**Background**

Robotics labs and small development teams gather handling data by letting a person steer two robot arms, and later hand the same work to software. They need a two-armed robot on a wheeled stand that can be pushed from table to table. A specialist maker will sell it through dealers, who install and repair it with hand tools.

**Goals**

- Two arms of seven axes each, reaching at least 750 mm from shoulder to fingertips.
- 4 kg in each hand with both arms stretched forward, moved at 0.75 m/s. 1.5 kg at full stretch without a time limit.
- Each gripper holds with 100 N, and each finger travels 40 mm.
- Shoulders no higher than 1.15 m at the lowest setting, and raised by at least 350 mm. One person changes the height within five minutes, and it holds without power.
- Steady on a level floor under these loads, without being bolted down.
- No leads hanging along the arms, where they would catch.

**Constraints**

- 120 robots a year. Parts and material at most €12,000, for a dealer price near €20,000.
- Floor area 600 × 600 mm. Aim for 74 kg, so that one person can push it over door sills.
- An outside supply gives 24 V and 60 A (1,440 W); its stop button cuts that supply. Control comes by USB-C.
- The upper part must also fit customers' own benches, which have four M8 bolts at 120 × 57 mm.
- A head camera needs four M4 threads on a 60 mm circle. Each forearm needs a coaxial camera socket.
- Dry rooms, 10 to 35 °C.
- The maker is a sheet-metal and machining shop. There is no money for moulds or dies, and two fitters do the assembly.

The designer's answer:

**What a stretched arm asks**

The worst case is both arms level and straight ahead, with 4 kg in each hand. I set the links first: 77, 288, 126, 133, 57 and 80 mm from shoulder to gripper face, then 101 mm of finger. That is 862 mm. The load sits 15 mm short of the tips, at 847 mm, so it asks 4 × 9.81 × 0.847 = 33 N m of the shoulder. The arm itself, about 7.2 kg with its centre 0.38 m out, adds 27 N m. The shoulder needs 60 N m before anything moves.

Motors in the stand with belts up the arm would lighten it, but seven belt runs through turning joints are more work than two fitters can give. I put a bought servo in each joint, with motor, gearing, bearing, encoders and driver in one case. For the first two joints, the size rated 20 N m peaks at 60, which leaves nothing for acceleration. I take the next one: 43 N m rated, 120 peak. The 4 kg load then works at 1.4 times the rating, so winding temperature limits its time. With 1.5 kg the torque is 27 + 12.5 = 39.5 N m, inside the rating.

The elbow carries the load at 482 mm: 19 N m, plus about 7 for the links, against 20 rated and 60 peak. The same servo serves both roll joints. The first wrist joint can see about 10 N m against 9 rated and 27 peak. With the gripper's, that makes four servo sizes for sixteen drives.

**Keeping it on its feet**

The arms can stretch back as well as forward. Columns 104 mm in front of the deck's centre would spare reach, but with 4 kg in each hand ahead only 54 N m would keep the stand from tipping; columns at the centre would leave 63 with the same loads behind. I set them 50 mm forward, which costs 54 mm of reach past the deck. The front levelling feet stand 225 mm forward, so the shoulder is 175 mm behind them, and the two loads tip with 2 × 4 × 9.81 × (0.847 − 0.175) = 53 N m. I estimate 134 N m in reserve with empty hands, which leaves 81, and about 88 with the loaded arms stretched back. Starting and stopping both arms may take 36, if the controller keeps them to 60°/s and 100°/s² in both poses.

This settles the base. Three rails from front to back and the front one are 40 mm aluminium T-slot, but the rear member is a solid steel bar of 6.5 kg. Half a metre behind the front feet it is worth about 27 N m more than a rail; without it the 81 would fall to 54. The 6 mm bottom plate has two large windows towards the front, which save 6.8 kg where steel does little against tipping forward.

**A lift that needs no motor**

Height changes when the table does, so a motor, its driver and its supply lead don't earn their cost. A gas spring and clamp would be quick, but the balance changes with every load. I use a Tr14 × 3 screw in each column. Its lead angle is 4.4°, below the 5.7° friction angle at a coefficient of 0.1, so it holds by itself. The raised part weighs about 33 kg: 330 N × 3 mm / (2π × 0.3) is about 0.5 N m, or 13 N at the 40 mm crank. The price is 133 turns for 400 mm.

One thick mast would need a special guide. Two pairs of stock tubes, 45 mm square in 50 mm, run on bought acetal glides and still overlap by 244 mm at the top. A hexagon shaft and two bevel gearboxes keep both screws in step; a third takes the crank. A brace behind each column and a collar round both tops stiffen the lower tubes. At the lowest setting the shoulder stands 887 mm over the deck, which leaves a hanging hand 25 mm clear.

**Arms made from sheet**

With no dies, and 240 arms a year, castings are out. Milling the whole upper arm from solid would turn most of a large block into chips. I make it from two bent sides of 1.5 mm S355, welded to a 5 mm top plate. A closed tube would resist twist far better, but the servos and their plugs must go in from the front, so the arm is an open channel with printed covers. Its narrowest place is the throat above the elbow, where a 30° slope lets the forearm fold to 150°. I estimate 180 MPa there with 4 kg, half the yield strength; this needs a test. The throat has a 9 mm radius and the side windows have round ends, so that no sharp notch starts a crack.

The neck is bent from 5 mm S355. Bent forks never close exactly, so the neck and the stand's crosspiece are 0.8 mm wide of what they grip, and slotted shims fill the gap. Milling is kept mostly for pieces that hold bores and faces true to each other: the shoulder box's floor and end plates, shoulder bracket, elbow cheek, forearm body and gripper base. Most plastic covers are printed in ASA, and small nylon pieces are sintered. Printing asks for screw bosses with pilot holes, and no tooling.

Each gripper has one pinion between two racks. Holding with 100 N takes 2 × 100 N × 9 mm = 1.8 N m of 3.5 rated. That force acts 65 mm below the middle of the rack, so each finger rides on two carriages 23 mm apart, which turn 6.5 N m into a pair of 280 N forces. A single carriage would take it all as tilt.

**Getting current to the hand**

The first five joints have 15 mm hollow shafts. The power-and-data plug measures 13.6 × 5.2 mm, 14.6 mm across its corners, so finished leads pass through. The two wrist joints aren't hollow. There a flat lead makes two loose turns round each idler journal, and winds and unwinds as the joint swings. Each arm has three feeds with 30 A fuses; the controller holds each to 20 A, with 30 A for a second, and all six to 60 A.

**Putting it together**

The fitters build the base, columns and lift, then the shoulder box with its boards and first servos. Each arm grows from the upper arm downwards, with every lead threaded as the links meet. The arm is hung on the shoulder, its plugs are seated and the covers close. Last, the robot goes onto the stand with four M8 screws from below. For service, three screws a side free each of the upper arm's two front covers; behind them are its two servos.

**Check against the brief**

- Axes and reach: met, seven and 862 mm.
- 4 kg at 0.75 m/s: 60°/s gives 0.89 m/s and torque stays near half of peak; time at full stretch is limited, to be tested.
- 1.5 kg without limit: not yet shown. 39.5 of 43 N m leaves only 3.5 for the brakes and for any error in my estimate of the arm's weight; an arm with brakes must be weighed, and motor temperature tested.
- Grip and travel: met, 100 N and 40 mm.
- Height: met, shoulders at 1.01 m, which leaves 140 mm for larger wheels, and 400 mm of lift, in a little over two minutes at a turn a second; the screws lock themselves.
- Steadiness: missed. 81 N m in reserve at rest is still too little against a push; to be tested in motion.
- Leads: met; they run inside the arm, and a short end with its plug shows at the gripper.
- Floor area: met at 600 × 600 mm, with nothing to spare.
- Mass: missed. My tally is about 85 kg before brakes and ballast; the steel that steadies the stand is a large part of it. On 42 mm wheels even a 5 mm sill takes 85 × 9.81 / 2 × √(21² − 16²) / 16 = 354 N, too much for one person, so it needs larger wheels, set further in so that they swing within the 600 mm, and separate levelling feet near the corners. The wheels' size, places for the feet that the swinging wheels clear, and steadiness on the narrower wheelbase have to be worked out; pushing it over sills on those wheels is to be tested. Would the buyer accept the weight if it then rolls over sills, since less steel tips sooner?
- Supply, USB-C, bench bolts, camera threads and sockets: met; the controller holds the feeds to 60 A at 24 V, a USB-C socket is at the back, the shoulder box has four M8 threads at 120 × 57 mm in its floor and four M4 on a 60 mm circle in its top, and each forearm a coaxial socket.
- Rooms at 35 °C: motor temperature to be tested.
- Cost: not costed, so the €12,000 isn't shown; all parts, with brakes, larger wheels and ballast, have to be priced for 120 robots a year. Bought servos in four sizes, the hand lift, stock tube and laser-cut sheet serve it.
- Assembly and repair: no part needs a mould or die of its own. Whether two fitters can build 120 a year, and a dealer can change every servo with hand tools, has to be timed and tried on a first robot.

The weak spots are my own trades. There are no brakes, so the arms fall when power is cut. All sixteen servos need brakes that close without current, since the wrists and grippers hold the load too, and that release by hand to free anyone caught; their weight, length and price have to be worked out, and how hard they may stop moving arms before the stand tips. The model below has neither these brakes nor the larger wheels and separate feet, and can't be released without them and a steadier stand. In the loaded pose with the lift up, a push of 81 / 1.41 = 57 N at the shoulders starts to lift the rear feet. A push test with the loaded arms stretched forward and then back, also with the feet left up, must set the ballast and its place. The robot may work only on its levelling feet, and is rolled with the lift down and the arms hanging. Only the controller keeps a hanging arm from swinging into its column; an interlock that doesn't rely on it has to be worked out before release.

design.py (build123d, millimetres) builds the pieces and their assembly, and ends with product, the parts list, where each made piece names the folder of its shop programs. Its other words: bodies: what moves as one, the first standing still; joins: how the copies of a body hold; joints: a tree, each at 0 in the pose drawn; stops: copies that meet at the end of a range; couples: gears, screws, belts and cables; cables: drawn only; order: each copy with the way it comes from, and how far; show: about six seconds of the product at work; yearly: how many are made in a year; spec: the ratings, loads, sizes and flows of such a product; drives: what moves each axis; tools: tool points with their payload. Part 1 of 4:

FILE: design.py
"""Millimetres and degrees; the left arm hangs at +x."""
import math
from collections import defaultdict, namedtuple
from functools import cache

from build123d import *


# ---- Axes
DECK_TOP = 122
COLUMN_Y = -50  # loaded arms leave about the same reserve stretched forward and back
SHOULDER_H = 887  # over the deck, lift down
BOX_LENGTH = 260
J2_OFFSET = 69.6
J2_X = BOX_LENGTH / 2 + J2_OFFSET
J2_TO_J3, J3_TO_J4, J4_TO_J5, J5_TO_J6, J6_TO_J7, J7_TO_FLANGE = 77.2, 287.8, 126.3, 133, 57, 80.1
RANGES = {"J1": [-90, 180], "J2": [-10, 180], "J3": [-135, 135], "J4": [0, 150], "J5": [-135, 135], "J6": [-90, 90], "J7": [-90, 90]}
CLEAR_OF_STAND = 45  # a hanging arm lies beside its column, so the controller swings J1 forward before J2 or J6 go far inward; nothing interlocks them
LIFT_STROKE = 400

# ---- Fasteners
CLEAR = {2: 2.4, 2.5: 2.9, 3: 3.4, 4: 4.5, 5: 5.5, 6: 6.6, 8: 9}
PITCH = {2: 0.4, 2.5: 0.45, 3: 0.5, 4: 0.7, 5: 0.8, 6: 1, 8: 1.25}
BUTTON_HEAD = {2.5: (4.7, 1.4, 1.5), 3: (5.7, 1.65, 2), 4: (7.6, 2.2, 2.5), 5: (9.5, 2.75, 3), 6: (10.5, 3.3, 4), 8: (14, 4.4, 5)}  # across, high, key
CAP_HEAD = {2: (3.8, 2, 1.5), 2.5: (4.5, 2.5, 2), 3: (5.5, 3, 2.5), 4: (7, 4, 3), 5: (8.5, 5, 4), 6: (10, 6, 5), 8: (13, 8, 6)}
LOW_HEAD = {4: (7, 2.8, 2.5), 6: (10, 4, 4)}
SUNK_HEAD = 2.24  # ISO 10642: head across, by thread diameter
PLASTIC_PILOT = 2.5  # for 3 mm thread-forming screws
CLINCH = {3: (4.2, 6.3, 1.5), 4: (5.4, 7.9, 2)}  # hole, across, high
STANDOFF_HOLE = 4.2
FORK_PLAY = 0.8  # of a bent fork over what it slips onto: bend, stock and coat; shims fill it under the screws
BUSH_GRIP = 0.08  # the knurls, barbs and ribs of bought nuts, tangs, bushes, glides and plugs are drawn as this much oversize

# ---- Servo actuators: the case's mounting face is z = 0, the output points up, sockets lie along x on the rear
Actuator = namedtuple("Actuator", "d body boss pilot pilot_h out case_pcd case_m out_pcd out_m spigot dowel")
LARGE = Actuator(96, 66.5, 9.5, 62, 3, 50, 82, 4, 36, 5, 22, 4)  # J1, J2
MEDIUM = Actuator(80, 57, 9, 52, 3, 42, 70, 4, 31, 4, 21, 3)  # J3, J4, J5
SWING = Actuator(56, 53, 1, 40, 1, 35, 50, 3, 27, 3, 12, 0)  # J6, J7
SMALL = SWING._replace(body=45)  # gripper
HOLLOW = 15  # cable way through J1 to J5
PILOT_PLAY, BORED_PLAY = 0.3, 0.05  # round a pilot in a laser-cut hole, and in a bored one
STOP_LUG, STOP_LUG_R, STOP_LUG_H = 16, 31, 3.4  # J3 and J5 meet two screw heads 3 degrees past their ranges
SMALL_REAR_PCD = 38
PLUG, PLUG_GRIP = (13.6, 5.2, 13), 6  # XT30(2+2): wide, high, long; how far it goes into its socket
PLUG_H, SOCKET_H, SOCKET_W, SOCKET_LENGTH = 3.6, 7.2, 15.2, 8  # the plug's centre and the socket's top over the rear face
PLUG_PROUD = PLUG[2] - PLUG_GRIP
PLUG_OUT_R, PLUG_IN_R = 10, 29  # where the leads leave the two plugs
BAY_R, BAY_DEPTH, BAY_PLUG_Y, BAY_PLUG_H = 18, 9, 7.5, 5  # J6 and J7 have both sockets in a flat on the side of the rear cover
GRIP_SOCKET_Y, GRIP_PLUG_X, GRIP_PLUG_H, GRIP_SOCKET_H = 19, 6, 3.1, 6.4

# ---- Base of the stand
BASE, BASE_CLIP, BASE_PLATE_T = 600, 40, 6
RAIL = 40  # 40 x 40 T-slot section, 8 mm slots
RAIL_LENGTH, RAIL_X, RAIL_BORE = BASE - 2 * RAIL, (BASE - RAIL) / 2, 6.8
SLOT_MOUTH, SLOT_LIP, SLOT_WIDTH, SLOT_DEPTH = 8.2, 4.3, 20, 12.3
RAIL_SCREW_SPAN = 500
DECK_STATIONS = [RAIL_SCREW_SPAN * (k / 3 - 0.5) for k in range(4)]
BOTTOM_STATIONS = DECK_STATIONS[::3]
BOTTOM_WINDOW = [(20, 70), (20, -260), (180, -260), (180, -180), (260, -180), (260, 70)]  # the steel left behind it offsets the arms
BAR_THREAD, BAR_PEG_HOLE = 12, 18  # depths in the rear bar
NUT_WINDOW = 70  # under each brace's bolts
BASE_T = RAIL + 2 * BASE_PLATE_T
CASTER_XY, CASTER_PITCH, CASTER_PLATE, CASTER_PLATE_T = 225, 58, 73, 5
CASTER_H = DECK_TOP - BASE_T
WHEEL_D, WHEEL_W, WHEEL_TRAIL = 42, 22, 46
WHEEL_Z = -CASTER_H + WHEEL_D / 2 + 3

# ---- Columns; heights are over the deck
COLUMN_X, LOWER, UPPER, LOWER_WALL, TUBE_WALL, TUBE_R = 92.5, 50, 45, 1.5, 2, 4  # precision tube, EN 10305-5
LOWER_TOP, FOOT_T, FOOT_PITCH, FOOT_BEVEL = 661, 12, 32, 2
COLLAR_H, COLLAR_T, COLLAR_SEAM, COLLAR_PLATE_T = 150, 4, 36, 8
COLLAR_HOOK = 30  # behind the column
COLLAR_BOTTOM = LOWER_TOP - COLLAR_H
COLLAR_BOLT_X, COLLAR_BOLT_PITCH, COLLAR_PIN_H = 47, 75, (556, 628)
COLLAR_BOLT_H = [COLLAR_BOTTOM + (COLLAR_H + s * COLLAR_BOLT_PITCH) / 2 for s in (-1, 1)]
BRACE_T, BRACE_FRONT, BRACE_FOOT_Y, BRACE_TOE = 5, -16, (184, 264), 41.5
BRACE_BOLTS = [(x, y) for x in (55, 95) for y in (204, 244)]
NUT_TUBE_D, NUT_TUBE_TOP, NUT_SPIGOT, NUT_HEAD = 25, 700, 20, 15
SCREW_D, SCREW_LEAD, SCREW_COLLAR, TANG_AF, LINK_AF = 14, 3, 8, 10, 6  # Tr14 x 3
NUT_SCREW_H = NUT_TUBE_TOP - NUT_SPIGOT / 2
GLIDE_T, GLIDE_SKIRT, GLIDE_PLAY, SEAM_SLOT = 3, 25, 0.45, 6  # the glides come in steps of 0.1 and are picked to the coated tubes
MOUNT_TOP, MOUNT_T, MOUNT_W, MOUNT_Y = 831, 4, 224, (-47, 57)
CROSS_T, CROSS_BOTTOM = 4, 795
CROSS_TOP, CROSS_FACE = MOUNT_TOP - MOUNT_T, UPPER / 2 + CROSS_T
UPPER_TOP = CROSS_TOP - 2 * CROSS_T
CROSS_SCREW_X, CROSS_SCREW_Y, GEAR_H = (6, 66), 12, 803.5
MOUNT_SCREWS = [(s * x, y) for s in (1, -1) for x, y in ((40, -12), (80, -12), (30, 12), (60, 12), (90, 12))]
HOUSING_H, HOUSING_T, HOUSING_GAP = 40, 5, 4  # channel 45 x 40 x 5
HOUSING_BOTTOM = UPPER_TOP - HOUSING_H
GEARBOX = (40, 36, 17, UPPER / 2 - HOUSING_T)  # long, wide, over and under the sleeve
SCREW_OFFSET = UPPER / 2 - TUBE_WALL - GEARBOX[0] / 2  # the gearbox lies on the tube's outer wall, 1 clear of the inner
GEARBOX_SCREW_X, TANG_LENGTH = 14, 9
CRANK_X, CRANK_REACH, CRANK_RADIUS, CRANK_T = 30, 150, 40, 6  # it swings behind the rear plugs and their leads
HANGER_T, HANGER_W, CRANK_BUSH, MAGNET = 8, 30, (12, 14), (6, 3)  # the crank's outer bearing, and the magnet that draws it home
BOLT_X, BOLT_Y, BOLT_WAY = 60, (-10.5, 46.5), 13.5  # the robot's base: 4 x M8 x 1.25, 9 deep, 120 x 57
ROBOT_BOLTS = [(x, y) for x in (-BOLT_X, BOLT_X) for y in BOLT_Y]

# ---- Shoulder box, about the J1 axis
BOX_FRONT, BOX_BACK, BOX_TOP, BOX_BOTTOM = -52, 60, 60, MOUNT_TOP - SHOULDER_H
BOX_T, BOX_R, END_T, END_RIB, FLOOR_T, FLOOR_POCKET = 1.5, 6, 5, 14, 9, 5
END_X = BOX_LENGTH / 2 - END_T
SHELL_X = END_X - 0.2
CLIP_X, CLIP_Y, CLIP_Z = 99, -20, -19
CORNER_SCREWS = [(111, -26), (98.5, -41.5)]
SHELL_END_SCREWS = [(116.5, -33), (116.5, 33)]
SHELL_BACK_SCREWS = [(x, 45) for x in (-98, -38, 38, 98)]
CAMERA_PCD, CAMERA_Y = 60, 7.5  # head camera, 4 x M4
FLOOR_SCREW_Y, FLOOR_SCREW_Z, FLOOR_FRONT = (-5, 20, 44), -52, -36
FLOOR_DOWEL_Y, DOWEL, DOWEL_FIT = (-13.5, 52.5), (4, 12), 0.02  # tight in the floor, sliding in the end plates, whose torque they take
J1_STOP_R, STOP_RING_T, STOP_SPARE = 56, 2, 3  # J1 meets its stop 3 degrees past each end of its range
J1_SPOTFACE = (8, 0.8)  # sinks the case's and the floor's screws clear of the stop ring
FLOOR_RELIEF = (30, 1.3)  # wide, deep: room for the J1 actuators
REAR_END_SCREWS = [(118, -30), (118, 35)]
REAR_FLOOR_SCREWS = [(x, FLOOR_SCREW_Z) for x in (-90, 0, 90)]
PANEL, PANEL_T, PANEL_Z = (95, 40), 2, -10
PANEL_SCREWS = [(x, PANEL_Z + z) for x in (-43, 43) for z in (-15.5, 15.5)]
Socket = namedtuple("Socket", "w h proud deep screws")
INLET, INLET_AT = Socket(22, 11, 0.5, 16, [(-15, 0), (15, 0)]), [(0, -17)]  # XT90
USB, USB_AT = Socket(13, 7, 0.5, 12, [(-11, 0), (11, 0)]), [(0, 1)]  # USB-C
VIDEO, VIDEO_AT = Socket(9.5, 9.5, 8, 12, [(0, -9), (0, 9)]), [(-35, PANEL_Z), (35, PANEL_Z)]  # FAKRA
BOARD_T, BOARD_R = 1.6, 2
POWER_BOARD, POWER_BOARD_Y, POWER_POST, POWER_STUD = (88, 68), 5, 6, 4
POWER_HOLES = [(x, y) for x in (-39, 39) for y in (-29, 29)]
POWER_IN = [(0, 12), (0, 19.2)]  # plus, minus
POWER_OUT_X, POWER_OUT_Y, POWER_OUT_PITCH = 36, {"ARM": -19, "J2": -4, "J1": 11}, 5  # plus of each fused feed; minus lies behind it
POWER_GROUND = (10, 29)
FEED_FUSE = 30  # A, mini blade
BUS_BOARD, BUS_BOARD_Z, BUS_POST = (70, 38), 32, 8
BUS_HOLES = [(x, y) for x in (-31, 31) for y in (-15, 15)]
BUS_USB, BUS_CAN, BUS_GROUND = (0, -14), (20, -14), (10, -14)

# ---- Shoulder, about the drum's centre; x is outboard
BRACKET_T, BRACKET_R = 5, 6.5
NECK_W, NECK_FRONT, NECK_RING, NECK_EAR = 66, -34, 47, (8.5, 23.5)
NECK_X = END_X + LARGE.boss - J2_X
J2_FACE = NECK_FRONT + BRACKET_T
J2_REAR, J2_OUT = J2_FACE + LARGE.body, J2_FACE - LARGE.boss
NECK_BACK = J2_REAR + FORK_PLAY + BRACKET_T
DRUM_R, DRUM_HALF, DRUM_SEAM, DRUM_CHAMFER, DRUM_FOOT = 60, 58, -35, 4, 80
COVER_T = 2
SHROUD_BACK = 48
SHOULDER_W, LEG_T, LEG_WEB, SOLE_T, TROUGH_W = 74, 14, 7, 6, 60
CABLE_WINDOW, CABLE_CHANNEL = (18, 14), 26
HEAD_SEAT = 2  # depth of the screw heads in the drum's and the cheek's cover

# ---- Upper arm, about the J4 axis
ARM_W, ARM_T, ARM_R, ARM_FRONT, ARM_BACK, BACK_T = 84, 1.5, 2.5, -45, 43.5, 2
ARM_IN = ARM_W / 2 - ARM_T
SEAT_T, TOP_T = 4, 5
J3_FACE = J3_TO_J4 - TOP_T
J4_FACE = ARM_IN - SEAT_T
FOOT_Z = J3_FACE + MEDIUM.boss - J3_TO_J4 - J2_TO_J3  # underside of the shoulder bracket
BARREL_R, SLOPE, SLOPE_OFFSET, SLOPE_R = 50, 30, 46.5, 100
THROAT_R = 9  # between slope and barrel, where the sides are narrowest
FACET_Y, FACET_BOTTOM, FLANGE_TOP, FLANGE_BOTTOM = 24, 202, 160, -29
FACET_X = ARM_W / 2 - (ARM_BACK - FACET_Y)
BACK_TAB_SCREWS = [(14.5, 276.5), (14.5, 207.5)]
BACK_FLANGE_SCREWS = [(33, 154), (33, 125.5), (33, -24)]
GUSSET_SCREWS = [(20.5, 191), (31, 168.5)]
RIB_INSET, RIB_DEPTH, EDGE_BREAK = 4, 7.5, 0.6
SIDE_WINDOW, SIDE_WINDOW_Z = (34, 14), 275  # beside J3; its round ends stop short of the front edge, the bend and the weld
SPACER, CAGE_T = (4.3, 8, 20), 3  # behind J4

# ---- Elbow, about the J4 axis
CHEEK_X = J4_FACE + MEDIUM.boss
CHEEK_COVER_W, CHEEK_COVER_X = 80, 62.5
CHEEK_W, CHEEK_T, CHEEK_WEB, CHEEK_RIM, CHEEK_HEEL = 75, 12, 5, 11.5, 19
HEEL_W, HEEL_SCREWS = 64, [(CHEEK_X + CHEEK_T / 2, y) for y in (-25, -9, 9, 25)]
CHEEK_SCREWS = [(y, 0) for y in (-31.5, 31.5)] + [(y, -106) for y in (-18, 18)]
J5_FACE = MEDIUM.boss - J4_TO_J5
BLOCK_BOTTOM = J5_FACE - BRACKET_T
BLOCK_TOP, BLOCK_HALF, BLOCK_END, BLOCK_CORNER, BLOCK_T = -50.5, 41, -42.5, -30, 2
BLOCK_SCREWS = [(40.5, -54), (8.5, -54), (-24, -54), (-24, -84), (-24, -114)]
CORE_CHEEK_SCREWS = [(y, -54.5) for y in (-19, 19)]
CORE_FOOT_SCREWS = [(-31.5, y) for y in (-32, 32)]

# ---- Forearm, about the J6 axis
FORE_TOP, FORE_SKIN_TOP = J5_TO_J6, 131.5
FORE_BOTTOM, FORE_W, FORK, FORE_WALL, FORE_ROOF, FORE_PANEL_T = 30.5, 57, 31, 4, 6, 2
FORE_X = FORE_W / 2 - FORE_PANEL_T
FORK_W, DRIVE_PLATE_T, IDLER_T, FORE_COVER_Y = 44, 6, 3, -40.5
FORK_SCREWS = [(x, z) for x in (-12, 12) for z in (44, 96)]
FORE_COVER_SCREWS, FORE_COVER_PCD = [(x, 114) for x in (-15, 15)], 28
FORE_PANEL_SCREWS = [(y, z) for y in (-26.5, 26.5) for z in (34.5, 127.5)]
FORE_CABLE_Z, FORE_CABLE_D, FORE_CABLE_X = 69, 17, 4  # the wrist lead's plug passes the bush
FUSE, FUSE_AT, LEAD_PLUG_Z = (10, 36), (4, 94), 51  # on the rear wall
JACK_Z, JACK_W, JACK_LENGTH, JACK_LEAN, JACK_PROUD = 92, 11, 23, 33, 11
JACK_SCREWS = [(y, z) for y in (-9, 9) for z in (-6, 6)]

# ---- Wrist: link about the J6 axis, yoke about the J7 axis
LINK, LINK_T, LINK_BEND, LINK_RELIEF = 28.5, 2, (-13, -41), 4
LINK_IN = LINK - LINK_T
TIE_X, TIE_Z, TIE_TAB = 21.5, -27.5, (18, 9)  # each half's tab is screwed to the other's flange; the tab's end and width
HUB_D, HUB_T = 34, FORK - LINK_IN - SWING.boss
BEARING = (15, 21, 4, 23, 0.8)  # F6702: bore, outside, wide, flange, flange wide
BEARING_SEAT = BEARING[1] - 0.01  # K7
JOURNAL_SEAT, JOURNAL_BORE = 12, 8
COIL_GAP = 2.5  # the idler plates stand this far off, which leaves room for two turns of flat lead round each journal
IDLER_IN = FORK + COIL_GAP
COIL_R, COIL_SLOT = (11, 16.5), (21.5, 5.6)  # the coil's first and last radius; the lead's slot in the link: its outer end and width
COIL_RIM = LINK + 0.8  # the covers' rims close the coils in
YOKE_T, YOKE_R, YOKE_HALF, YOKE_NOSE = 4, 5, 28, 20
YOKE_WAIST, YOKE_FLARE = 26.3, (-28.5, -32)  # the cheeks pass the forearm's panels and screw heads with J6 and J7 both at an end
YOKE_FLOOR = SMALL.body - J7_TO_FLANGE
YOKE_EAR, YOKE_SCREWS = (17, 26.5, -56), [(y, -48) for y in (-22, 22)]
YOKE_COVER_X, YOKE_COVER_BOTTOM, WING_Y, WING_END, WING_NECK = 38, -59, 34.5, -15, (18, -39)
YOKE_NOTCH, HOOK = (-9.5, 13.5), 0.7  # round the gripper's plug; the cover's hooks catch this deep behind its outer edge
HOOK_PLAY = 0.7  # the hooks pass that edge by this before the cover seats: room for four coats, the bend and the print

# ---- Gripper, about the actuator's face
PALM, PALM_T, PALM_STOP = (100, 62), 6, 6
PALM_STOP_Y = (11, 27.5)  # the slider's skirt passes the stop's outer side by 0.5
GUIDE_Y, GUIDE_LENGTH, GUIDE_SCREW_X = 19.5, 85, (-37.5, -22.5, 22.5, 37.5)  # MGN7C
GUIDE_W, GUIDE_SHOULDER = 7, (50, 2, 1)  # each rail is pushed against a shoulder: long, wide, high
CARRIAGE, CARRIAGE_X = (22.5, 17, 8), (-8.25, -31.25)  # two on each rail take the finger's leverage
CARRIAGE_TAPS = [(x, y) for x in (-4, 4) for y in (-6, 6)]
CARRIAGE_HOLES = [(centre + x, y - GUIDE_Y) for centre in CARRIAGE_X for x, y in CARRIAGE_TAPS]
MODULE, TEETH, BACKLASH = 1, 18, 0.1
PITCH_R = MODULE * TEETH / 2
PINION_FLANGE, PINION_TEETH_Z = 4, (-26, -16)
SLIDER_X, SLIDER_TOP, SLIDER_BOTTOM = (-47, 23), -PALM_T - CARRIAGE[2], -26.5
SLIDER_SKIRT = PALM[1] / 2 - GUIDE_Y - CARRIAGE[1] / 2  # it lies on the carriages' datum side
SLIDER_CLIP = (14, -21.5)  # way for the key to the palm's screws
RACK_PITCH, RACK_GAPS, SLIDER_SPOTFACE = math.pi * MODULE, range(-14, 4), 4.2
FINGER_STROKE, PAD_T = 40, 1
FINGER_ROWS = [(-27, 3, 23, 28), (-32, 3, 23, 28), (-71, PAD_T, 10.5, 14), (-101, PAD_T, 4, 6)]  # z, inner and outer face, half width
CORE_X, CORE_Y, CORE_LENGTH, CORE_PLAY = (5.5, 14.5), (-19.5, -11), 20, 0.25  # the slider's post inside the finger
FINGER_SCREW = (17, sum(CORE_Y) / 2, SLIDER_BOTTOM - CORE_LENGTH + 4.5)  # near the post's tip, on a washer: 8 MPa at a grip of 100 N

X, Y, Z = Vector(1, 0, 0), Vector(0, 1, 0), Vector(0, 0, 1)
CUT, KEEP = Mode.SUBTRACT, Mode.INTERSECT
BOTH = (1, -1)


# ======== Sketch and feature helpers
def at_x(x):
    return Plane.YZ.offset(x)


def at_y(y):
    """Sketched in x and z; it extrudes toward -y."""
    return Plane.XZ.offset(-y)


def at_z(z):
    return Plane.XY.offset(z)


def on_x(x, points):
    return [(x, y, z) for y, z in points]


def on_y(y, points):
    return [(x, y, z) for x, z in points]


def on_z(z, points):
    return [(x, y, z) for x, y in points]


def polar(r, angle):
    return r * math.cos(math.radians(angle)), r * math.sin(math.radians(angle))


def ring(pcd, count, start=0, centre=(0, 0)):
    return [(centre[0] + u, centre[1] + v) for u, v in (polar(pcd / 2, start + k * 360 / count) for k in range(count))]


def paired(points):
    """Each point and its mirror image across the second axis."""
    return [(s * u, v) for s in BOTH for u, v in points]


def symmetric(half):
    """The corners of a whole outline from those of its right half."""
    return [*half, *[(-p[0], *p[1:]) for p in reversed(half)]]


def outline(corners):
    """A face from its corners: (u, v), or (u, v, radius) where the corner is rounded."""
    points, edges, ends = [Vector(*c[:2]) for c in corners], [], []
    for k, (corner, p) in enumerate(zip(corners, points)):
        back, ahead = (points[k - 1] - p).normalized(), (points[(k + 1) % len(points)] - p).normalized()
        r = corner[2] if len(corner) > 2 else 0
        half = math.radians(back.get_angle(ahead)) / 2
        ends.append((p + back * (r / math.tan(half)), p + (back + ahead).normalized() * (r / math.sin(half) - r), p + ahead * (r / math.tan(half))) if r else (p, p, p))
    for k, (start, middle, end) in enumerate(ends):
        if (start - ends[k - 1][2]).length > 1e-6:
            edges.append(Edge.make_line(ends[k - 1][2], start))
        if (start - end).length > 1e-6:
            edges.append(Edge.make_three_point_arc(start, middle, end))
    face = Face(Wire(edges))
    return face if face.normal_at().Z > 0 else -face


def span(u, v, r=0):
    """A rectangle between two values along each axis."""
    return outline([(u[0], v[0], r), (u[1], v[0], r), (u[1], v[1], r), (u[0], v[1], r)])


def bent(corners, t, r):
    """The section of a bent sheet. The corners follow one face; the metal lies to their left."""
    points = [Vector(*c) for c in corners]
    lefts = [Z.cross(b - a).normalized() for a, b in zip(points, points[1:])]
    near, far = [corners[0]], [tuple(points[0] + lefts[0] * t)[:2]]
    for p, a, b in zip(points[1:], lefts, lefts[1:]):
        outside = a.cross(b).Z > 0
        near.append((p.X, p.Y, r + t if outside else r))
        far.append((*tuple(p + (a + b) * (t / (1 + a.dot(b))))[:2], r if outside else r + t))
    return outline([*near, corners[-1], tuple(points[-1] + lefts[-1] * t)[:2], *reversed(far)])


def block(x, y, z, mode=Mode.ADD):
    with Locations((sum(x) / 2, sum(y) / 2, sum(z) / 2)):
        Box(abs(x[1] - x[0]), abs(y[1] - y[0]), abs(z[1] - z[0]), mode=mode)


def posts(feet, way, d, length, mode=Mode.ADD):
    with Locations(*[Plane(p, z_dir=way) for p in feet]):
        Cylinder(d / 2, length, align=(Align.CENTER, Align.CENTER, Align.MIN), mode=mode)


def drill(mouths, way, d, depth):
    posts(mouths, way, d, depth, CUT)


def countersink(mouths, way, d, across):
    with Locations(*[Plane(p, z_dir=way) for p in mouths]):
        Cone(across / 2, d / 2, (across - d) / 2, align=(Align.CENTER, Align.CENTER, Align.MIN), mode=CUT)


def sunk_holes(mouths, way, m, depth):
    drill(mouths, way, CLEAR[m], depth)
    countersink(mouths, way, CLEAR[m], SUNK_HEAD * m)


def blind_taps(mouths, way, m, depth):
    """Threads of that depth, the core hole three pitches deeper."""
    drill(mouths, way, m, depth)
    drill(mouths, way, m - PITCH[m], depth + 3 * PITCH[m])


def turned(profile, axis=Axis.Z, mode=Mode.ADD):
    """A body of revolution from (radius, height) corners, or (x, radius) about Axis.X."""
    revolve(Plane.XZ * outline(profile), axis, mode=mode)


def hexagon(across_flats):
    return outline([polar(across_flats / math.sqrt(3), 60 * k) for k in range(6)])


def case_holes(size):
    return ring(size.case_pcd, 8, 22.5) if size.dowel else ring(size.case_pcd, 6, 90)


WRIST_FACE_HOLES = ring(SWING.case_pcd, 6)
PALM_SCREWS = [(x, y) for x, y in case_holes(SMALL) if abs(y) < GUIDE_Y]  # between the rails, so the palm comes off with them
STOP_SCREWS = [(x, y) for x, y in case_holes(MEDIUM) if y < -0.4 * MEDIUM.case_pcd]
FLUSH_SCREWS = [p for p in case_holes(MEDIUM) if p not in STOP_SCREWS]


def roll_seat(level, way, depth):
    """Seat for the case of J3 or J5. Six screws lie flush; the heads of the front two are the joint's stops."""
    drill([(0, 0, level)], way, MEDIUM.pilot + PILOT_PLAY, depth)
    drill(on_z(level, STOP_SCREWS), way, CLEAR[4], depth)
    sunk_holes(on_z(level, FLUSH_SCREWS), way, 4, depth)


def small_rear_holes(turn=0):
    return [polar(SMALL_REAR_PCD / 2, turn + a) for a in (30, 150, 210, 330)]


def output_holes(size, turn=0):
    return ring(size.out_pcd, 6, turn + 30)


def output_seat(size, on, level, way, depth, turn, play=BORED_PLAY):
    """Pilot hole, bolt circle and dowel hole for the output of a hollow actuator; the dowel stands at that angle."""
    drill(on(level, [(0, 0)]), way, size.spigot + play, depth)
    drill(on(level, output_holes(size, turn)), way, CLEAR[size.out_m], depth)
    drill(on(level, [polar(size.out_pcd / 2, turn)]), way, size.dowel + 0.2, depth)


# ======== Base of the stand
BASE_OUTLINE = [(sx * u, sy * v) for sx, sy in ((1, 1), (-1, 1), (-1, -1), (1, -1))
                for u, v in ((BASE / 2, BASE / 2 - BASE_CLIP), (BASE / 2 - BASE_CLIP, BASE / 2))[::sx * sy]]
CASTERS = [(x * CASTER_XY, y * CASTER_XY) for x in BOTH for y in BOTH]
CASTER_HOLES = ring(CASTER_PITCH * math.sqrt(2), 4, 45)
FOOT_HOLES = ring(FOOT_PITCH * math.sqrt(2), 4, 45)
ALL_CASTER_HOLES = [(x + u, y + v) for x, y in CASTERS for u, v in CASTER_HOLES]
DECK_FOOT_HOLES = paired([(COLUMN_X + u, COLUMN_Y + v) for u, v in FOOT_HOLES])


def rail_screws(stations):
    return [(x, s) for x in (-RAIL_X, 0, RAIL_X) for s in stations] + [(s, y) for y in (-RAIL_X, RAIL_X) for s in stations]


def make_deck():
    with BuildPart() as deck:
        with BuildSketch():
            add(outline(BASE_OUTLINE))
        extrude(amount=-BASE_PLATE_T)
        drill(on_z(0, rail_screws(DECK_STATIONS)), -Z, CLEAR[8], BASE_PLATE_T)
        drill(on_z(0, ALL_CASTER_HOLES + DECK_FOOT_HOLES), -Z, CLEAR[6], BASE_PLATE_T)
        drill(on_z(0, paired([(x, COLUMN_Y + y) for x, y in BRACE_BOLTS])), -Z, CLEAR[8], BASE_PLATE_T)
    return deck.part


def make_bottom_plate():
    bolts = Vector(*[sum(p[k] for p in BRACE_BOLTS) / len(BRACE_BOLTS) for k in (0, 1)])
    with BuildPart() as plate:
        with BuildSketch():
            add(outline(BASE_OUTLINE))
            for s in BOTH:
                add(outline([(s * x, y, 20) for x, y in BOTTOM_WINDOW]), mode=CUT)
            with Locations(*paired([(bolts.X, COLUMN_Y + bolts.Y)])):
                RectangleRounded(NUT_WINDOW, NUT_WINDOW, 15, mode=CUT)
        extrude(amount=BASE_PLATE_T)
        drill(on_z(0, rail_screws(BOTTOM_STATIONS)), Z, CLEAR[8], BASE_PLATE_T)
        drill(on_z(0, ALL_CASTER_HOLES), Z, 6, BASE_PLATE_T)
    return plate.part


def make_base_rail():
    face = RAIL / 2
    slot = symmetric([(SLOT_MOUTH / 2, face + 1), (SLOT_MOUTH / 2, face - SLOT_LIP), (SLOT_WIDTH / 2, face - SLOT_LIP, 0.5),
                      (SLOT_WIDTH / 2, face - 6.5, 0.5), (SLOT_MOUTH / 2, face - SLOT_DEPTH, 0.5)])
    with BuildPart() as rail:
        with BuildSketch():
            RectangleRounded(RAIL, RAIL, 2)
            Circle(RAIL_BORE / 2, mode=CUT)
            with PolarLocations(0, 4):
                add(outline(slot), mode=CUT)
            with GridLocations(30, 30, 2, 2):
                RectangleRounded(5.6, 5.6, 1, mode=CUT)
        extrude(amount=RAIL_LENGTH / 2, both=True)
    return rail.part


def make_rear_bar():  # the frame's rear member is solid steel, which offsets the arms
    with BuildPart() as bar:
        Box(RAIL_LENGTH, RAIL, RAIL)
        for s in BOTH:  # for the corners' pegs
            drill([(s * RAIL_LENGTH / 2, 0, 0)], -s * X, RAIL_BORE, BAR_PEG_HOLE)
        for stations, out in ((DECK_STATIONS, Z), (BOTTOM_STATIONS, -Z)):
            blind_taps([X * x + out * (RAIL / 2) for x in stations], -out, 8, BAR_THREAD)
    return bar.part


def make_base_corner():
    peg, wall, land = 12, 3, 1
    with BuildPart() as corner:
        with BuildSketch():
            add(outline([(0, 0), (RAIL - land, 0), (RAIL - land, land), (land, RAIL - land), (0, RAIL - land)]))
        extrude(amount=RAIL / 2, both=True)
        with BuildSketch(at_z(RAIL / 2)):
            add(outline([(wall, wall, 2), (RAIL - 2.5 * wall, wall, 2), (wall, RAIL - 2.5 * wall, 2)]))
        extrude(amount=wall - RAIL, mode=CUT)
        posts([(RAIL / 2, 0, 0)], -Y, RAIL_BORE - 0.2, peg)  # pegs for the rails' bores
        posts([(0, RAIL / 2, 0)], -X, RAIL_BORE - 0.2, peg)
        chamfer(corner.faces().sort_by(Axis.X)[0].edges() + corner.faces().sort_by(Axis.Y)[0].edges(), 0.8)
    return corner.part


# ======== Columns and lift
def square_tube(size, wall, length):
    extrude(span((-size / 2, size / 2), (-size / 2, size / 2), TUBE_R), length)
    inside = size / 2 - wall
    extrude(span((-inside, inside), (-inside, inside), TUBE_R - wall), length, mode=CUT)


def make_lower_column():
    with BuildPart() as tube:
        square_tube(LOWER, LOWER_WALL, LOWER_TOP)
        drill([(LOWER / 2, 0, h) for h in COLLAR_PIN_H], -X, CLEAR[4], LOWER_WALL + 1)
    return tube.part


def make_column_foot():  # plugs the lower column
    size = LOWER - 2 * LOWER_WALL - PILOT_PLAY
    with BuildPart() as foot:
        with BuildSketch():
            RectangleRounded(size, size, 2 * FOOT_BEVEL)
            with Locations((SCREW_OFFSET, 0)):
                Circle((NUT_TUBE_D + PILOT_PLAY) / 2, mode=CUT)
        extrude(amount=FOOT_T)
        chamfer(foot.faces().sort_by(Axis.Z)[0].outer_wire().edges(), FOOT_BEVEL)  # takes the weld
        drill(on_z(0, FOOT_HOLES), Z, 6, FOOT_T)
    return foot.part


def make_nut_tube():
    with BuildPart() as tube:
        with BuildSketch():
            Circle(NUT_TUBE_D / 2)
            Circle(NUT_TUBE_D / 2 - TUBE_WALL, mode=CUT)
        extrude(amount=NUT_TUBE_TOP - FOOT_T / 2)
        drill([(0, -NUT_TUBE_D, NUT_SCREW_H - FOOT_T / 2)], Y, CLEAR[3], 2 * NUT_TUBE_D)
    return tube.part


def make_brace_left():
    x, (heel, toe), bend = COLUMN_X + LOWER / 2, BRACE_FOOT_Y, 2 * BRACE_T
    top = COLLAR_BOTTOM - 0.5
    with BuildPart() as brace:
        with BuildSketch(at_x(x)):
            add(outline([(BRACE_FRONT, 1), (heel - BRACE_T, 1), (heel - BRACE_T, bend + BRACE_T, 2.4), (heel, bend + BRACE_T, 2.4), (heel, bend),
                         (toe, bend), (toe, 60, 30), (45, top, 10), (BRACE_FRONT, top)]))
            add(outline([(50, 60, 15), (213, 60, 15), (50, 396, 10)]), mode=CUT)
        extrude(amount=BRACE_T)
        with BuildSketch(at_y(toe)):
            add(bent([(BRACE_TOE, 0), (x + BRACE_T, 0), (x + BRACE_T, bend + 1)], BRACE_T, BRACE_T))
        extrude(amount=toe - heel)
        drill(on_z(0, BRACE_BOLTS), Z, CLEAR[8], BRACE_T)
    return brace.part


def make_brace_right():
    return mirror(make_brace_left(), Plane.YZ)


def make_collar_wrap_left():
    x, y = COLUMN_X + LOWER / 2 + COLLAR_T, LOWER / 2 + COLLAR_T
    with BuildPart() as wrap:
        with BuildSketch():
            add(bent([(COLLAR_SEAM, -y), (x, -y), (x, y + FORK_PLAY), (x - COLLAR_HOOK, y + FORK_PLAY)], COLLAR_T, COLLAR_T))
        extrude(amount=COLLAR_H)
        drill([(COLLAR_BOLT_X, -y, h - COLLAR_BOTTOM) for h in COLLAR_BOLT_H], Y, CLEAR[8], COLLAR_T)
        drill([(x, 0, h - COLLAR_BOTTOM) for h in COLLAR_PIN_H], -X, 4, COLLAR_T)
    return wrap.part


def make_collar_wrap_right():
    return mirror(make_collar_wrap_left(), Plane.YZ)


def make_collar_plate():
    half = COLUMN_X - LOWER / 2 - 0.3
    with BuildPart() as plate:
        with BuildSketch(at_y(0)):
            add(span((-half, half), (0, COLLAR_H), 1))
        extrude(amount=COLLAR_PLATE_T)
        drill(on_y(0, paired([(COLLAR_BOLT_X, h - COLLAR_BOTTOM) for h in COLLAR_BOLT_H])), -Y, 8, COLLAR_PLATE_T)
    return plate.part


UPPER_BOTTOM = FOOT_T + 2 + GLIDE_T  # the lead screws stop it 2 over the foot


def make_upper_column():
    gear = GEAR_H - UPPER_BOTTOM
    with BuildPart() as tube:
        square_tube(UPPER, TUBE_WALL, UPPER_TOP - UPPER_BOTTOM)
        drill([(UPPER / 2, s * CROSS_SCREW_Y, gear) for s in BOTH], -X, CLEAR[5], TUBE_WALL + 1)
        drill([(-UPPER / 2, 0, gear)], X, 10, TUBE_WALL + 1)  # way for the link shaft
        drill([(UPPER / 2, 0, gear)], -X, 10, TUBE_WALL + 1)
    return tube.part


def gear_housing(crank):
    y, top, bottom = UPPER / 2, UPPER_TOP - GEAR_H, HOUSING_BOTTOM - GEAR_H
    with BuildPart() as housing:
        with BuildSketch(at_x(HOUSING_GAP / 2)):
            add(span((-y, y), (bottom, top)))
            add(span((HOUSING_T - y, y - HOUSING_T), (bottom + HOUSING_T, top)), mode=CUT)
        extrude(amount=COLUMN_X - UPPER / 2 - HOUSING_GAP / 2)
        drill([(x, -y, 0) for x in CROSS_SCREW_X], Y, 5, UPPER)
        drill([(BOLT_X, BOLT_Y[0], bottom)], Z, BOLT_WAY, HOUSING_T)  # way for the robot's front bolt
        if crank:  # for the crank and its gearbox
            drill([(CRANK_X, y, 0)], -Y, 12, HOUSING_T)
            drill([(CRANK_X + s * GEARBOX_SCREW_X, y, 0) for s in BOTH], -Y, CLEAR[5], HOUSING_T)
    return housing.part


def make_gear_housing_left():
    return gear_housing(crank=True)


def make_gear_housing_right():
    return mirror(gear_housing(crank=False), Plane.YZ)


def make_crosspiece():
    """Its front flange lies on the columns; the other three stand clear and are shimmed."""
    x, front, back = COLUMN_X + CROSS_FACE + FORK_PLAY, -CROSS_FACE, CROSS_FACE + FORK_PLAY
    bend, low, gear = 2 * CROSS_T, CROSS_BOTTOM - CROSS_TOP, GEAR_H - CROSS_TOP
    with BuildPart() as cross:
        with BuildSketch(at_x(0)):
            add(bent([(back, low), (back, 0), (front, 0), (front, low)], CROSS_T, CROSS_T))
        extrude(amount=x - bend, both=True)
        with BuildSketch(at_y(back - bend)):
            add(bent([(x, low), (x, 0), (-x, 0), (-x, low)], CROSS_T, CROSS_T))
        extrude(amount=back - front - 2 * bend)
        for y in ((front, front + CROSS_T), (back - CROSS_T, back)):
            block((-x, x), y, (low, -bend))
        drill(on_y(front, paired([(u, gear) for u in CROSS_SCREW_X])), Y, CLEAR[5], back - front)
        drill(on_x(-x, paired([(CROSS_SCREW_Y, gear)])), X, CLEAR[5], 2 * x)
        drill(on_z(0, MOUNT_SCREWS), -Z, 4, CROSS_T)
        drill(on_z(0, paired([(BOLT_X, BOLT_Y[0])])), -Z, BOLT_WAY, bend)
        drill([(CRANK_X + s * GEARBOX_SCREW_X, back, gear) for s in BOTH], -Y, CLEAR[5], CROSS_T)
        with BuildSketch(at_y(back)):  # crank hole
            add(outline([(CRANK_X - 6, low - 1), (CRANK_X + 6, low - 1), (CRANK_X + 6, gear + 6, 6), (CRANK_X - 6, gear + 6, 6)]))
        extrude(amount=CROSS_T, mode=CUT)
    return cross.part


def make_mounting_plate():
    with BuildPart() as plate:
        with BuildSketch():
            add(span((-MOUNT_W / 2, MOUNT_W / 2), MOUNT_Y, 8))
        extrude(amount=-MOUNT_T)
        drill(on_z(0, ROBOT_BOLTS), -Z, CLEAR[8], MOUNT_T)
        sunk_holes(on_z(0, MOUNT_SCREWS), -Z, 4, MOUNT_T)
    return plate.part


def make_crank_hanger():  # under the mounting plate's rear edge
    half = HANGER_W / 2
    with BuildPart() as hanger:
        with BuildSketch(at_y(0)):
            add(outline(symmetric([(half, -half, half), (half, CROSS_TOP - GEAR_H)])))
        extrude(amount=HANGER_T)
        drill([(0, 0, 0)], -Y, CRANK_BUSH[1], HANGER_T)
    return hanger.part


HANGER_Y = MOUNT_Y[1] - 5
LINK_SHAFT_HALF = COLUMN_X + UPPER / 2 - 0.5
CRANK_STUB_LENGTH = CRANK_REACH - (GEARBOX[3] - TANG_LENGTH - 0.5)


def make_link_shaft():
    with BuildPart() as shaft:
        with BuildSketch(at_x(0)):
            add(hexagon(LINK_AF))
        extrude(amount=LINK_SHAFT_HALF, both=True)
    return shaft.part


def make_crank_stub():
    with BuildPart() as stub:
        with BuildSketch():
            add(hexagon(TANG_AF))
        extrude(amount=-CRANK_STUB_LENGTH)
        drill([(0, 0, -CRANK_STUB_LENGTH)], Z, MAGNET[0] + 0.1, MAGNET[1] + 2)
    return stub.part


def make_crank_arm():
    with BuildPart() as arm:
        with BuildSketch():
            with Locations((CRANK_RADIUS / 2, 0)):
                SlotCenterToCenter(CRANK_RADIUS, 20)
            add(hexagon(TANG_AF + 0.2), mode=CUT)
        extrude(amount=-CRANK_T)
        drill([(CRANK_RADIUS, 0, 0)], -Z, 6, CRANK_T)
    return arm.part


# ======== Shoulder box
BOX_IN_TOP, BOX_IN_BACK, FLOOR_TOP = BOX_TOP - BOX_T, BOX_BACK - BOX_T, BOX_BOTTOM + FLOOR_T
CORNER_X = 92
CAMERA_HOLES = ring(CAMERA_PCD, 4, 45, (0, CAMERA_Y))
POWER_POSTS = [(x, POWER_BOARD_Y + y) for x, y in POWER_HOLES]
BUS_POSTS = [(x, BUS_BOARD_Z + z) for x, z in BUS_HOLES]
FLOOR_DOWELS = [(y, FLOOR_SCREW_Z) for y in FLOOR_DOWEL_Y]
J1_STOP = polar(J1_STOP_R, 180 - sum(RANGES["J1"]) / 2)  # (y, z), opposite the stop ring's lug at the middle of the range


def make_box_floor():
    with BuildPart() as floor:
        with BuildSketch(at_z(BOX_BOTTOM)):
            add(outline(symmetric([(CORNER_X - 0.5, FLOOR_FRONT, 3), (CORNER_X - 0.5, CLIP_Y + 0.5, 5.5), (END_X, CLIP_Y + 0.5), (END_X, BOX_IN_BACK)])))
        extrude(amount=FLOOR_T)
        with BuildSketch(at_z(FLOOR_TOP)):  # pockets
            add(span((-49, 49), (-31, 43), 6))
            for s in BOTH:
                add(span((s * 72, s * 109), (-14, 43), 6))
        extrude(amount=-FLOOR_POCKET, mode=CUT)
        block((-END_X, END_X), (-FLOOR_RELIEF[0] / 2, FLOOR_RELIEF[0] / 2), (FLOOR_TOP - FLOOR_RELIEF[1], FLOOR_TOP), CUT)
        drill(on_z(BOX_BOTTOM, ROBOT_BOLTS), Z, 8, FLOOR_T)
        drill(on_z(BOX_BOTTOM, POWER_POSTS), Z, 3, FLOOR_T)
        for s in BOTH:
            blind_taps([(s * END_X, y, FLOOR_SCREW_Z) for y in FLOOR_SCREW_Y], -s * X, 4, 9)
            drill(on_x(s * END_X, FLOOR_DOWELS), -s * X, DOWEL[0] - DOWEL_FIT, DOWEL[1] - END_T + 2)
        blind_taps(on_y(BOX_IN_BACK, REAR_FLOOR_SCREWS), -Y, 4, 8)
    return floor.part


def make_end_plate_left():
    rib, inner = END_X - END_RIB, LARGE.d / 2 + 2
    with BuildPart() as plate:
        with BuildSketch(at_x(END_X)):
            add(outline([(BOX_FRONT, BOX_TOP, BOX_R), (BOX_FRONT, CLIP_Z), (CLIP_Y, BOX_BOTTOM), (BOX_BACK, BOX_BOTTOM), (BOX_BACK, BOX_TOP)]))
        extrude(amount=END_T)
        with BuildSketch(at_x(rib)):  # ribs for the shell, the rear cover and J1's stop
            add(outline([(-46, BOX_IN_TOP), (-46, 31, 2), (-40, 31, 2), (-21, inner, 7), (inner, inner, 7), (inner, -40, 2), (BOX_IN_BACK, -40), (BOX_IN_BACK, BOX_IN_TOP)]))
        extrude(amount=END_RIB)
        drill([(END_X, 0, 0)], X, LARGE.pilot + BORED_PLAY, END_T)
        countersink([(END_X, 0, 0)], X, LARGE.pilot + BORED_PLAY, LARGE.pilot + BORED_PLAY + 1)
        drill(on_x(END_X, case_holes(LARGE) + [(y, FLOOR_SCREW_Z) for y in FLOOR_SCREW_Y]), X, CLEAR[4], END_T)
        drill(on_x(END_X + END_T, case_holes(LARGE)), -X, *J1_SPOTFACE)
        with BuildSketch(at_x(END_X + END_T)):  # the floor screws' spot faces run out at the lower edge
            with Locations(*[(y, BOX_BOTTOM) for y in FLOOR_SCREW_Y]):
                SlotCenterPoint((0, 0), (0, FLOOR_SCREW_Z - BOX_BOTTOM), J1_SPOTFACE[0])
        extrude(amount=-J1_SPOTFACE[1], mode=CUT)
        drill(on_x(END_X, FLOOR_DOWELS), X, DOWEL[0] + DOWEL_FIT, END_T)
        drill(on_x(rib, [J1_STOP]), X, 6, END_RIB + END_T)
        blind_taps(on_z(BOX_IN_TOP, SHELL_END_SCREWS[:1]), -Z, 4, BOX_IN_TOP - inner)
        drill(on_z(BOX_IN_TOP, SHELL_END_SCREWS[1:]), -Z, 4, BOX_IN_TOP - inner)
        drill(on_y(BOX_IN_BACK, REAR_END_SCREWS), -Y, 4, BOX_IN_BACK - inner)
    return plate.part


def make_end_plate_right():
    return mirror(make_end_plate_left(), Plane.YZ)

def make_box_shell():
    low = BOX_BOTTOM + BOX_R
    knee = CLIP_X + (END_X - CLIP_X) * BOX_R / (CLIP_Z - BOX_BOTTOM)
    with BuildPart() as shell:
        with BuildSketch(at_x(0)):
            add(bent([(BOX_BACK - 2, BOX_TOP), (BOX_FRONT, BOX_TOP), (BOX_FRONT, BOX_BOTTOM), (FLOOR_FRONT - 0.5, BOX_BOTTOM)], BOX_T, BOX_R - BOX_T))
        extrude(amount=SHELL_X, both=True)
        with BuildSketch(at_y(0)):  # clipped corners
            for s in BOTH:
                add(outline([(s * END_X, CLIP_Z), (s * knee, low), (s * CLIP_X, low), (s * CLIP_X, BOX_BOTTOM), (s * END_X, BOX_BOTTOM)]))
        extrude(amount=-BOX_FRONT, mode=CUT)
        drill(on_y(BOX_FRONT, paired(CORNER_SCREWS)), Y, CLEAR[3], BOX_T)
        drill(on_z(BOX_TOP, paired(SHELL_END_SCREWS) + SHELL_BACK_SCREWS), -Z, CLEAR[4], BOX_T)
        drill(on_z(BOX_TOP, CAMERA_HOLES), -Z, CLINCH[4][0], BOX_T)
    return shell.part


def make_box_corner_left():
    front, bottom = BOX_FRONT + BOX_T, BOX_BOTTOM + BOX_T
    a, b, c = Vector(END_X, BOX_FRONT, CLIP_Z), Vector(CLIP_X, BOX_FRONT, BOX_BOTTOM), Vector(END_X, CLIP_Y, BOX_BOTTOM)
    with BuildPart() as corner:
        with BuildSketch(at_x(CORNER_X)):
            add(outline([(front, CLIP_Z), (front, bottom, BOX_R), (CLIP_Y, bottom), (CLIP_Y, CLIP_Z)]))
            Circle(LARGE.d / 2 + 0.5, mode=CUT)
        extrude(amount=SHELL_X - CORNER_X)
        split(bisect_by=Plane(a, z_dir=(b - a).cross(c - a)), keep=Keep.BOTTOM)
        extrude(at_z(BOX_BOTTOM) * outline([(CORNER_X, CLIP_Y), (CORNER_X, CLIP_Y - 3), (CORNER_X + 3, CLIP_Y)]), FLOOR_T + 0.5, mode=CUT)  # clears the floor
        drill(on_y(front, CORNER_SCREWS), Y, PLASTIC_PILOT, 7.5)
    return corner.part


def make_box_corner_right():
    return mirror(make_box_corner_left(), Plane.YZ)


def make_rear_cover():
    flange = END_X - END_RIB - 3
    low = BOX_IN_TOP - 2 * BOX_T
    with BuildPart() as cover:
        with BuildSketch(at_y(BOX_BACK)):
            add(outline(symmetric([(SHELL_X, BOX_BOTTOM), (SHELL_X, BOX_IN_TOP), (flange + 2, BOX_IN_TOP), (flange + 2, low - 2, 0.9), (flange, low - 2, 0.9), (flange, low)])))
            with Locations((0, PANEL_Z)):
                add(outline(symmetric([(36, -17, 2), (40.5, -11, 2), (40.5, 11, 2), (36, 17, 2)])), mode=CUT)
                RectangleRounded(80, 28, 2, mode=CUT)
        extrude(amount=BOX_T)
        with BuildSketch(at_x(0)):
            add(bent([(BOX_BACK, low - 1), (BOX_BACK, BOX_IN_TOP), (36, BOX_IN_TOP)], BOX_T, BOX_T))
        extrude(amount=flange, both=True)
        drill(on_z(BOX_IN_TOP, SHELL_BACK_SCREWS), -Z, CLINCH[4][0], BOX_T)
        drill(on_y(BOX_BACK, paired(REAR_END_SCREWS) + REAR_FLOOR_SCREWS), -Y, CLEAR[4], BOX_T)
        drill(on_y(BOX_BACK, PANEL_SCREWS), -Y, CLINCH[3][0], BOX_T)
        drill(on_y(BOX_BACK, BUS_POSTS), -Y, STANDOFF_HOLE, BOX_T)
    return cover.part


def make_connector_panel():
    with BuildPart() as panel:
        with BuildSketch(at_y(0)):
            with Locations((0, PANEL_Z)):
                RectangleRounded(*PANEL, 3)
            for socket, places in ((INLET, INLET_AT), (USB, USB_AT), (VIDEO, VIDEO_AT)):
                with Locations(*places):
                    RectangleRounded(socket.w + 0.4, socket.h + 0.4, 1, mode=CUT)
                    with Locations(*socket.screws):
                        Circle(CLEAR[2.5] / 2, mode=CUT)
        extrude(amount=-PANEL_T)
        drill(on_y(0, PANEL_SCREWS), Y, CLEAR[3], PANEL_T)
    return panel.part


def circuit_board(size, holes):
    with BuildPart() as board:
        with BuildSketch():
            RectangleRounded(*size, BOARD_R)
        extrude(amount=BOARD_T)
        drill(on_z(0, holes), Z, 3.2, BOARD_T)
    return board.part


def make_power_board():
    return circuit_board(POWER_BOARD, POWER_HOLES)


def make_bus_board():
    return circuit_board(BUS_BOARD, BUS_HOLES)


# ======== Shoulder
DRUM_SCREWS = ring(LARGE.case_pcd, 4, 45)
NECK_CASE_SCREWS = [(x, z) for x, z in case_holes(LARGE) if x < LARGE.pilot / 2]
NECK_EAR_SCREWS = [(x, z) for x, z in case_holes(LARGE) if x < -LARGE.pilot / 2]
BRACKET_BEND = BRACKET_R + BRACKET_T


def make_neck():
    back, half, slot = NECK_BACK, NECK_W / 2, (LARGE.pilot + PILOT_PLAY) / 2
    with BuildPart() as neck:
        with BuildSketch():
            add(bent([(-28, back), (NECK_X, back), (NECK_X, NECK_FRONT), (-28, NECK_FRONT)], BRACKET_T, BRACKET_R))
        extrude(amount=half, both=True)
        with BuildSketch(at_y(J2_FACE)):
            Circle(NECK_RING)
            add(span((24, NECK_RING), (-NECK_RING, NECK_RING)), mode=CUT)
        extrude(amount=BRACKET_T)
        with BuildSketch(at_y(J2_FACE)):  # the actuator's pilot slides in from outboard
            add(outline([(NECK_RING, slot), (-slot, slot, slot), (-slot, -slot, slot), (NECK_RING, -slot)]))
        extrude(amount=BRACKET_T, mode=CUT)
        for z in ((-NECK_EAR[0], NECK_EAR[0]), (NECK_EAR[1], half), (-half, -NECK_EAR[1])):  # two ears, the harness between them
            block((NECK_X, 0), (back - BRACKET_BEND, back), z, CUT)
        output_seat(LARGE, on_x, NECK_X, X, BRACKET_T, 0, PILOT_PLAY)
        drill(on_y(J2_FACE, NECK_CASE_SCREWS), -Y, CLEAR[4], BRACKET_T)
        drill(on_y(back, NECK_EAR_SCREWS), -Y, CLEAR[4], BRACKET_T)
    return neck.part


def make_stop_ring():
    """Welded to the neck round J1's output. Its lug points to the rear, passes over the case's screws and meets the stop screw's head."""
    low, high = RANGES["J1"]
    head = LOW_HEAD[6][0] / 2
    flank = 180 - (high - low) / 2 - STOP_SPARE - math.degrees(math.asin(head / J1_STOP_R))
    with BuildPart() as stop:
        with BuildSketch():
            Circle(J1_STOP_R + 2)
            add(outline([(0, 0), polar(2 * J1_STOP_R, -flank), polar(2 * J1_STOP_R, flank)]), mode=KEEP)
            Circle(NECK_W / 2 - 3)
            Circle(LARGE.out / 2 + 0.4, mode=CUT)
        extrude(amount=STOP_RING_T)
    return stop.part


def drum_cup(front, back):
    """The room inside a cover that is chamfered at its closed end."""
    way = math.copysign(1, back)
    r, edge = DRUM_R - COVER_T, DRUM_CHAMFER - 1
    return [(0, front), (r, front), (r, back - way * (COVER_T + edge)), (r - edge, back - way * COVER_T), (0, back - way * COVER_T)]


def make_drum_shell():
    rim, half, web = DRUM_SEAM + 0.5, NECK_W / 2, NECK_X + BRACKET_T + 0.3
    ears, edge = NECK_BACK - BRACKET_BEND + 0.3, NECK_X + 0.3
    with BuildPart() as shell:
        with BuildSketch(at_y(DRUM_HALF)):
            Circle(DRUM_R)
        extrude(amount=DRUM_HALF - rim)
        chamfer(shell.faces().sort_by(Axis.Y)[-1].edges(), DRUM_CHAMFER)
        with BuildSketch():  # shroud over the neck
            add(outline([(-40, J2_FACE + 0.3), (web, J2_FACE + 0.3, BRACKET_R), (web, ears), (edge, ears), (edge, SHROUD_BACK, 4), (-40, SHROUD_BACK)]))
        extrude(amount=half, both=True)
        revolve(outline(drum_cup(rim, DRUM_HALF)), Axis.Y, mode=CUT)
        block((NECK_X, -40), (rim, SHROUD_BACK - COVER_T), (COVER_T - half, half - COVER_T), CUT)
        block((NECK_X, -40), (rim, J2_FACE + 0.3), (-half - 0.3, half + 0.3), CUT)
        posts(on_y(J2_REAR, DRUM_SCREWS), Y, 9, DRUM_HALF - J2_REAR)
        drill(on_y(DRUM_HALF, DRUM_SCREWS), -Y, CLEAR[3], DRUM_HALF - J2_REAR)
        drill(on_y(DRUM_HALF, DRUM_SCREWS), -Y, 6, 3.2)
    return shell.part


def make_shoulder_bracket():
    """A ribbed leg on J2's output, and a trough on J3's whose rims follow the drum."""
    half, web, sole, (wide, high) = SHOULDER_W / 2, J2_OUT - LEG_WEB, FOOT_Z + SOLE_T, CABLE_WINDOW
    hub, chin = LARGE.out / 2 - 1, FOOT_Z + 7.5
    with BuildPart() as bracket:
        with BuildSketch(at_y(J2_OUT)):
            add(outline(symmetric([(half, FOOT_Z), (half, half, 8)])))
        extrude(amount=LEG_T)
        with BuildSketch(at_y(web)):  # room for the bolts, the harness and the cover's chin
            add(outline(symmetric([(half, FOOT_Z), (half, chin), (CABLE_CHANNEL / 2, chin, 2), (CABLE_CHANNEL / 2, -28, 5), (hub, -17, 8), (hub, half)])))
        extrude(amount=LEG_T, mode=CUT)
        with BuildPart():
            with BuildSketch(at_y(half)):
                add(span((-half, half), (FOOT_Z, -50)))
                Circle(DRUM_R + 1, mode=CUT)
                add(span((-TROUGH_W / 2, TROUGH_W / 2), (sole, 0), 10.5), mode=CUT)
                add(span((-STOP_LUG / 2, STOP_LUG / 2), (FOOT_Z - STOP_LUG_H, FOOT_Z)))
            extrude(amount=half - J2_OUT)
            block((-half, half), (J2_OUT, STOP_LUG_R), (FOOT_Z - STOP_LUG_H, FOOT_Z), CUT)  # leaves J3's stop
            extrude(at_z(0) * outline(symmetric([(half, J2_OUT), (half, half, half)])), FOOT_Z - STOP_LUG_H, mode=KEEP)
        extrude(at_y(J2_OUT) * span((-wide / 2, wide / 2), (sole, sole + high), 5.5), LEG_WEB, mode=CUT)
        output_seat(LARGE, on_y, web, Y, LEG_WEB, 90)
        output_seat(MEDIUM, on_z, FOOT_Z, Z, SOLE_T, 90)
        blind_taps(on_y(J2_OUT - LEG_T, DRUM_SCREWS), Y, 3, 8)
    return bracket.part


def drum_outline(inset):
    r, half, blend = DRUM_R - inset, DRUM_FOOT / 2 - inset, 10 + inset
    with BuildSketch() as face:
        Circle(r)
        add(span((-half, half), (FOOT_Z + inset, 0)))
        fillet(face.vertices().filter_by_position(Axis.Y, -r, -r / 2), blend)
    return face.sketch


def make_drum_cover():
    chin, leg = (12, 8), J2_OUT - LEG_T
    with BuildPart() as cover:
        extrude(at_y(DRUM_SEAM - 0.5) * drum_outline(0), DRUM_HALF + DRUM_SEAM - 0.5)
        chamfer(cover.faces().sort_by(Axis.Y)[0].edges().sort_by(Axis.Z)[1:], DRUM_CHAMFER)
        with BuildSketch(at_x(0)):
            add(outline([(-DRUM_HALF, FOOT_Z), (chin[0] - DRUM_HALF, FOOT_Z), (-DRUM_HALF, FOOT_Z + chin[1])]))
        extrude(amount=DRUM_R, both=True, mode=CUT)
        with BuildPart(mode=CUT) as room:
            extrude(at_y(DRUM_SEAM) * drum_outline(COVER_T), DRUM_HALF + DRUM_SEAM - COVER_T)
            chamfer(room.faces().sort_by(Axis.Y)[0].edges().sort_by(Axis.Z)[1:], DRUM_CHAMFER - 1)
            with BuildSketch(at_x(0)):
                add(outline([(-DRUM_HALF, FOOT_Z), (chin[0] + 3.6 - DRUM_HALF, FOOT_Z), (-DRUM_HALF, FOOT_Z + chin[1] + 2.4)]))
            extrude(amount=DRUM_R, both=True, mode=CUT)
        block((COVER_T - DRUM_FOOT / 2, DRUM_FOOT / 2 - COVER_T), (J2_OUT - LEG_WEB - 0.5, 0), (FOOT_Z, FOOT_Z + 2 * COVER_T), CUT)
        posts(on_y(leg, DRUM_SCREWS), -Y, 9, DRUM_HALF + leg)
        drill(on_y(-DRUM_HALF, DRUM_SCREWS), Y, CLEAR[3], DRUM_HALF + leg)
        drill(on_y(-DRUM_HALF, DRUM_SCREWS), Y, 6.2, HEAD_SEAT)
    return cover.part


# ======== Upper arm
def sloped(across, along):
    """A point (y, z) from its distance behind the elbow's axis, square to the slope, and its distance up the slope."""
    (cy, cz), (sy, sz) = polar(across, SLOPE), polar(along, SLOPE + 90)
    return cy + sy, cz + sz


def slope_knee(inset):
    """Where the front face meets the slope."""
    y = ARM_FRONT + inset
    return sloped(SLOPE_OFFSET + inset, ((SLOPE_OFFSET + inset) * math.cos(math.radians(SLOPE)) - y) / math.sin(math.radians(SLOPE)))


def barrel_heel(r, y):
    """Where the barrel's lower tangent reaches y."""
    return sloped((y - r * math.sin(math.radians(SLOPE))) / math.cos(math.radians(SLOPE)), -r)


def front_line(inset, top):
    return [(ARM_FRONT + inset, top), (*slope_knee(inset), SLOPE_R - inset)]


def barrel_line(r):
    return [(*sloped(-r, r), r), (*sloped(-r, -r), r)]


SCREW_INSET = COVER_T + RIB_INSET
ARM_COVER_SCREWS = [(ARM_FRONT + SCREW_INSET, 210), sloped(SLOPE_OFFSET + SCREW_INSET, 139), sloped(SLOPE_OFFSET + SCREW_INSET, 61)]
BARREL_SCREWS = [sloped(36, BARREL_R - SCREW_INSET + 0.3), *[polar(BARREL_R - SCREW_INSET + 0.3, a) for a in (140, 232)]]
J4_REAR_HOLES = ring(MEDIUM.case_pcd, 4)
ARM_BEND, SIDE_TOP = ARM_R + ARM_T, J3_TO_J4 - 2  # the top plate is welded in the open corner
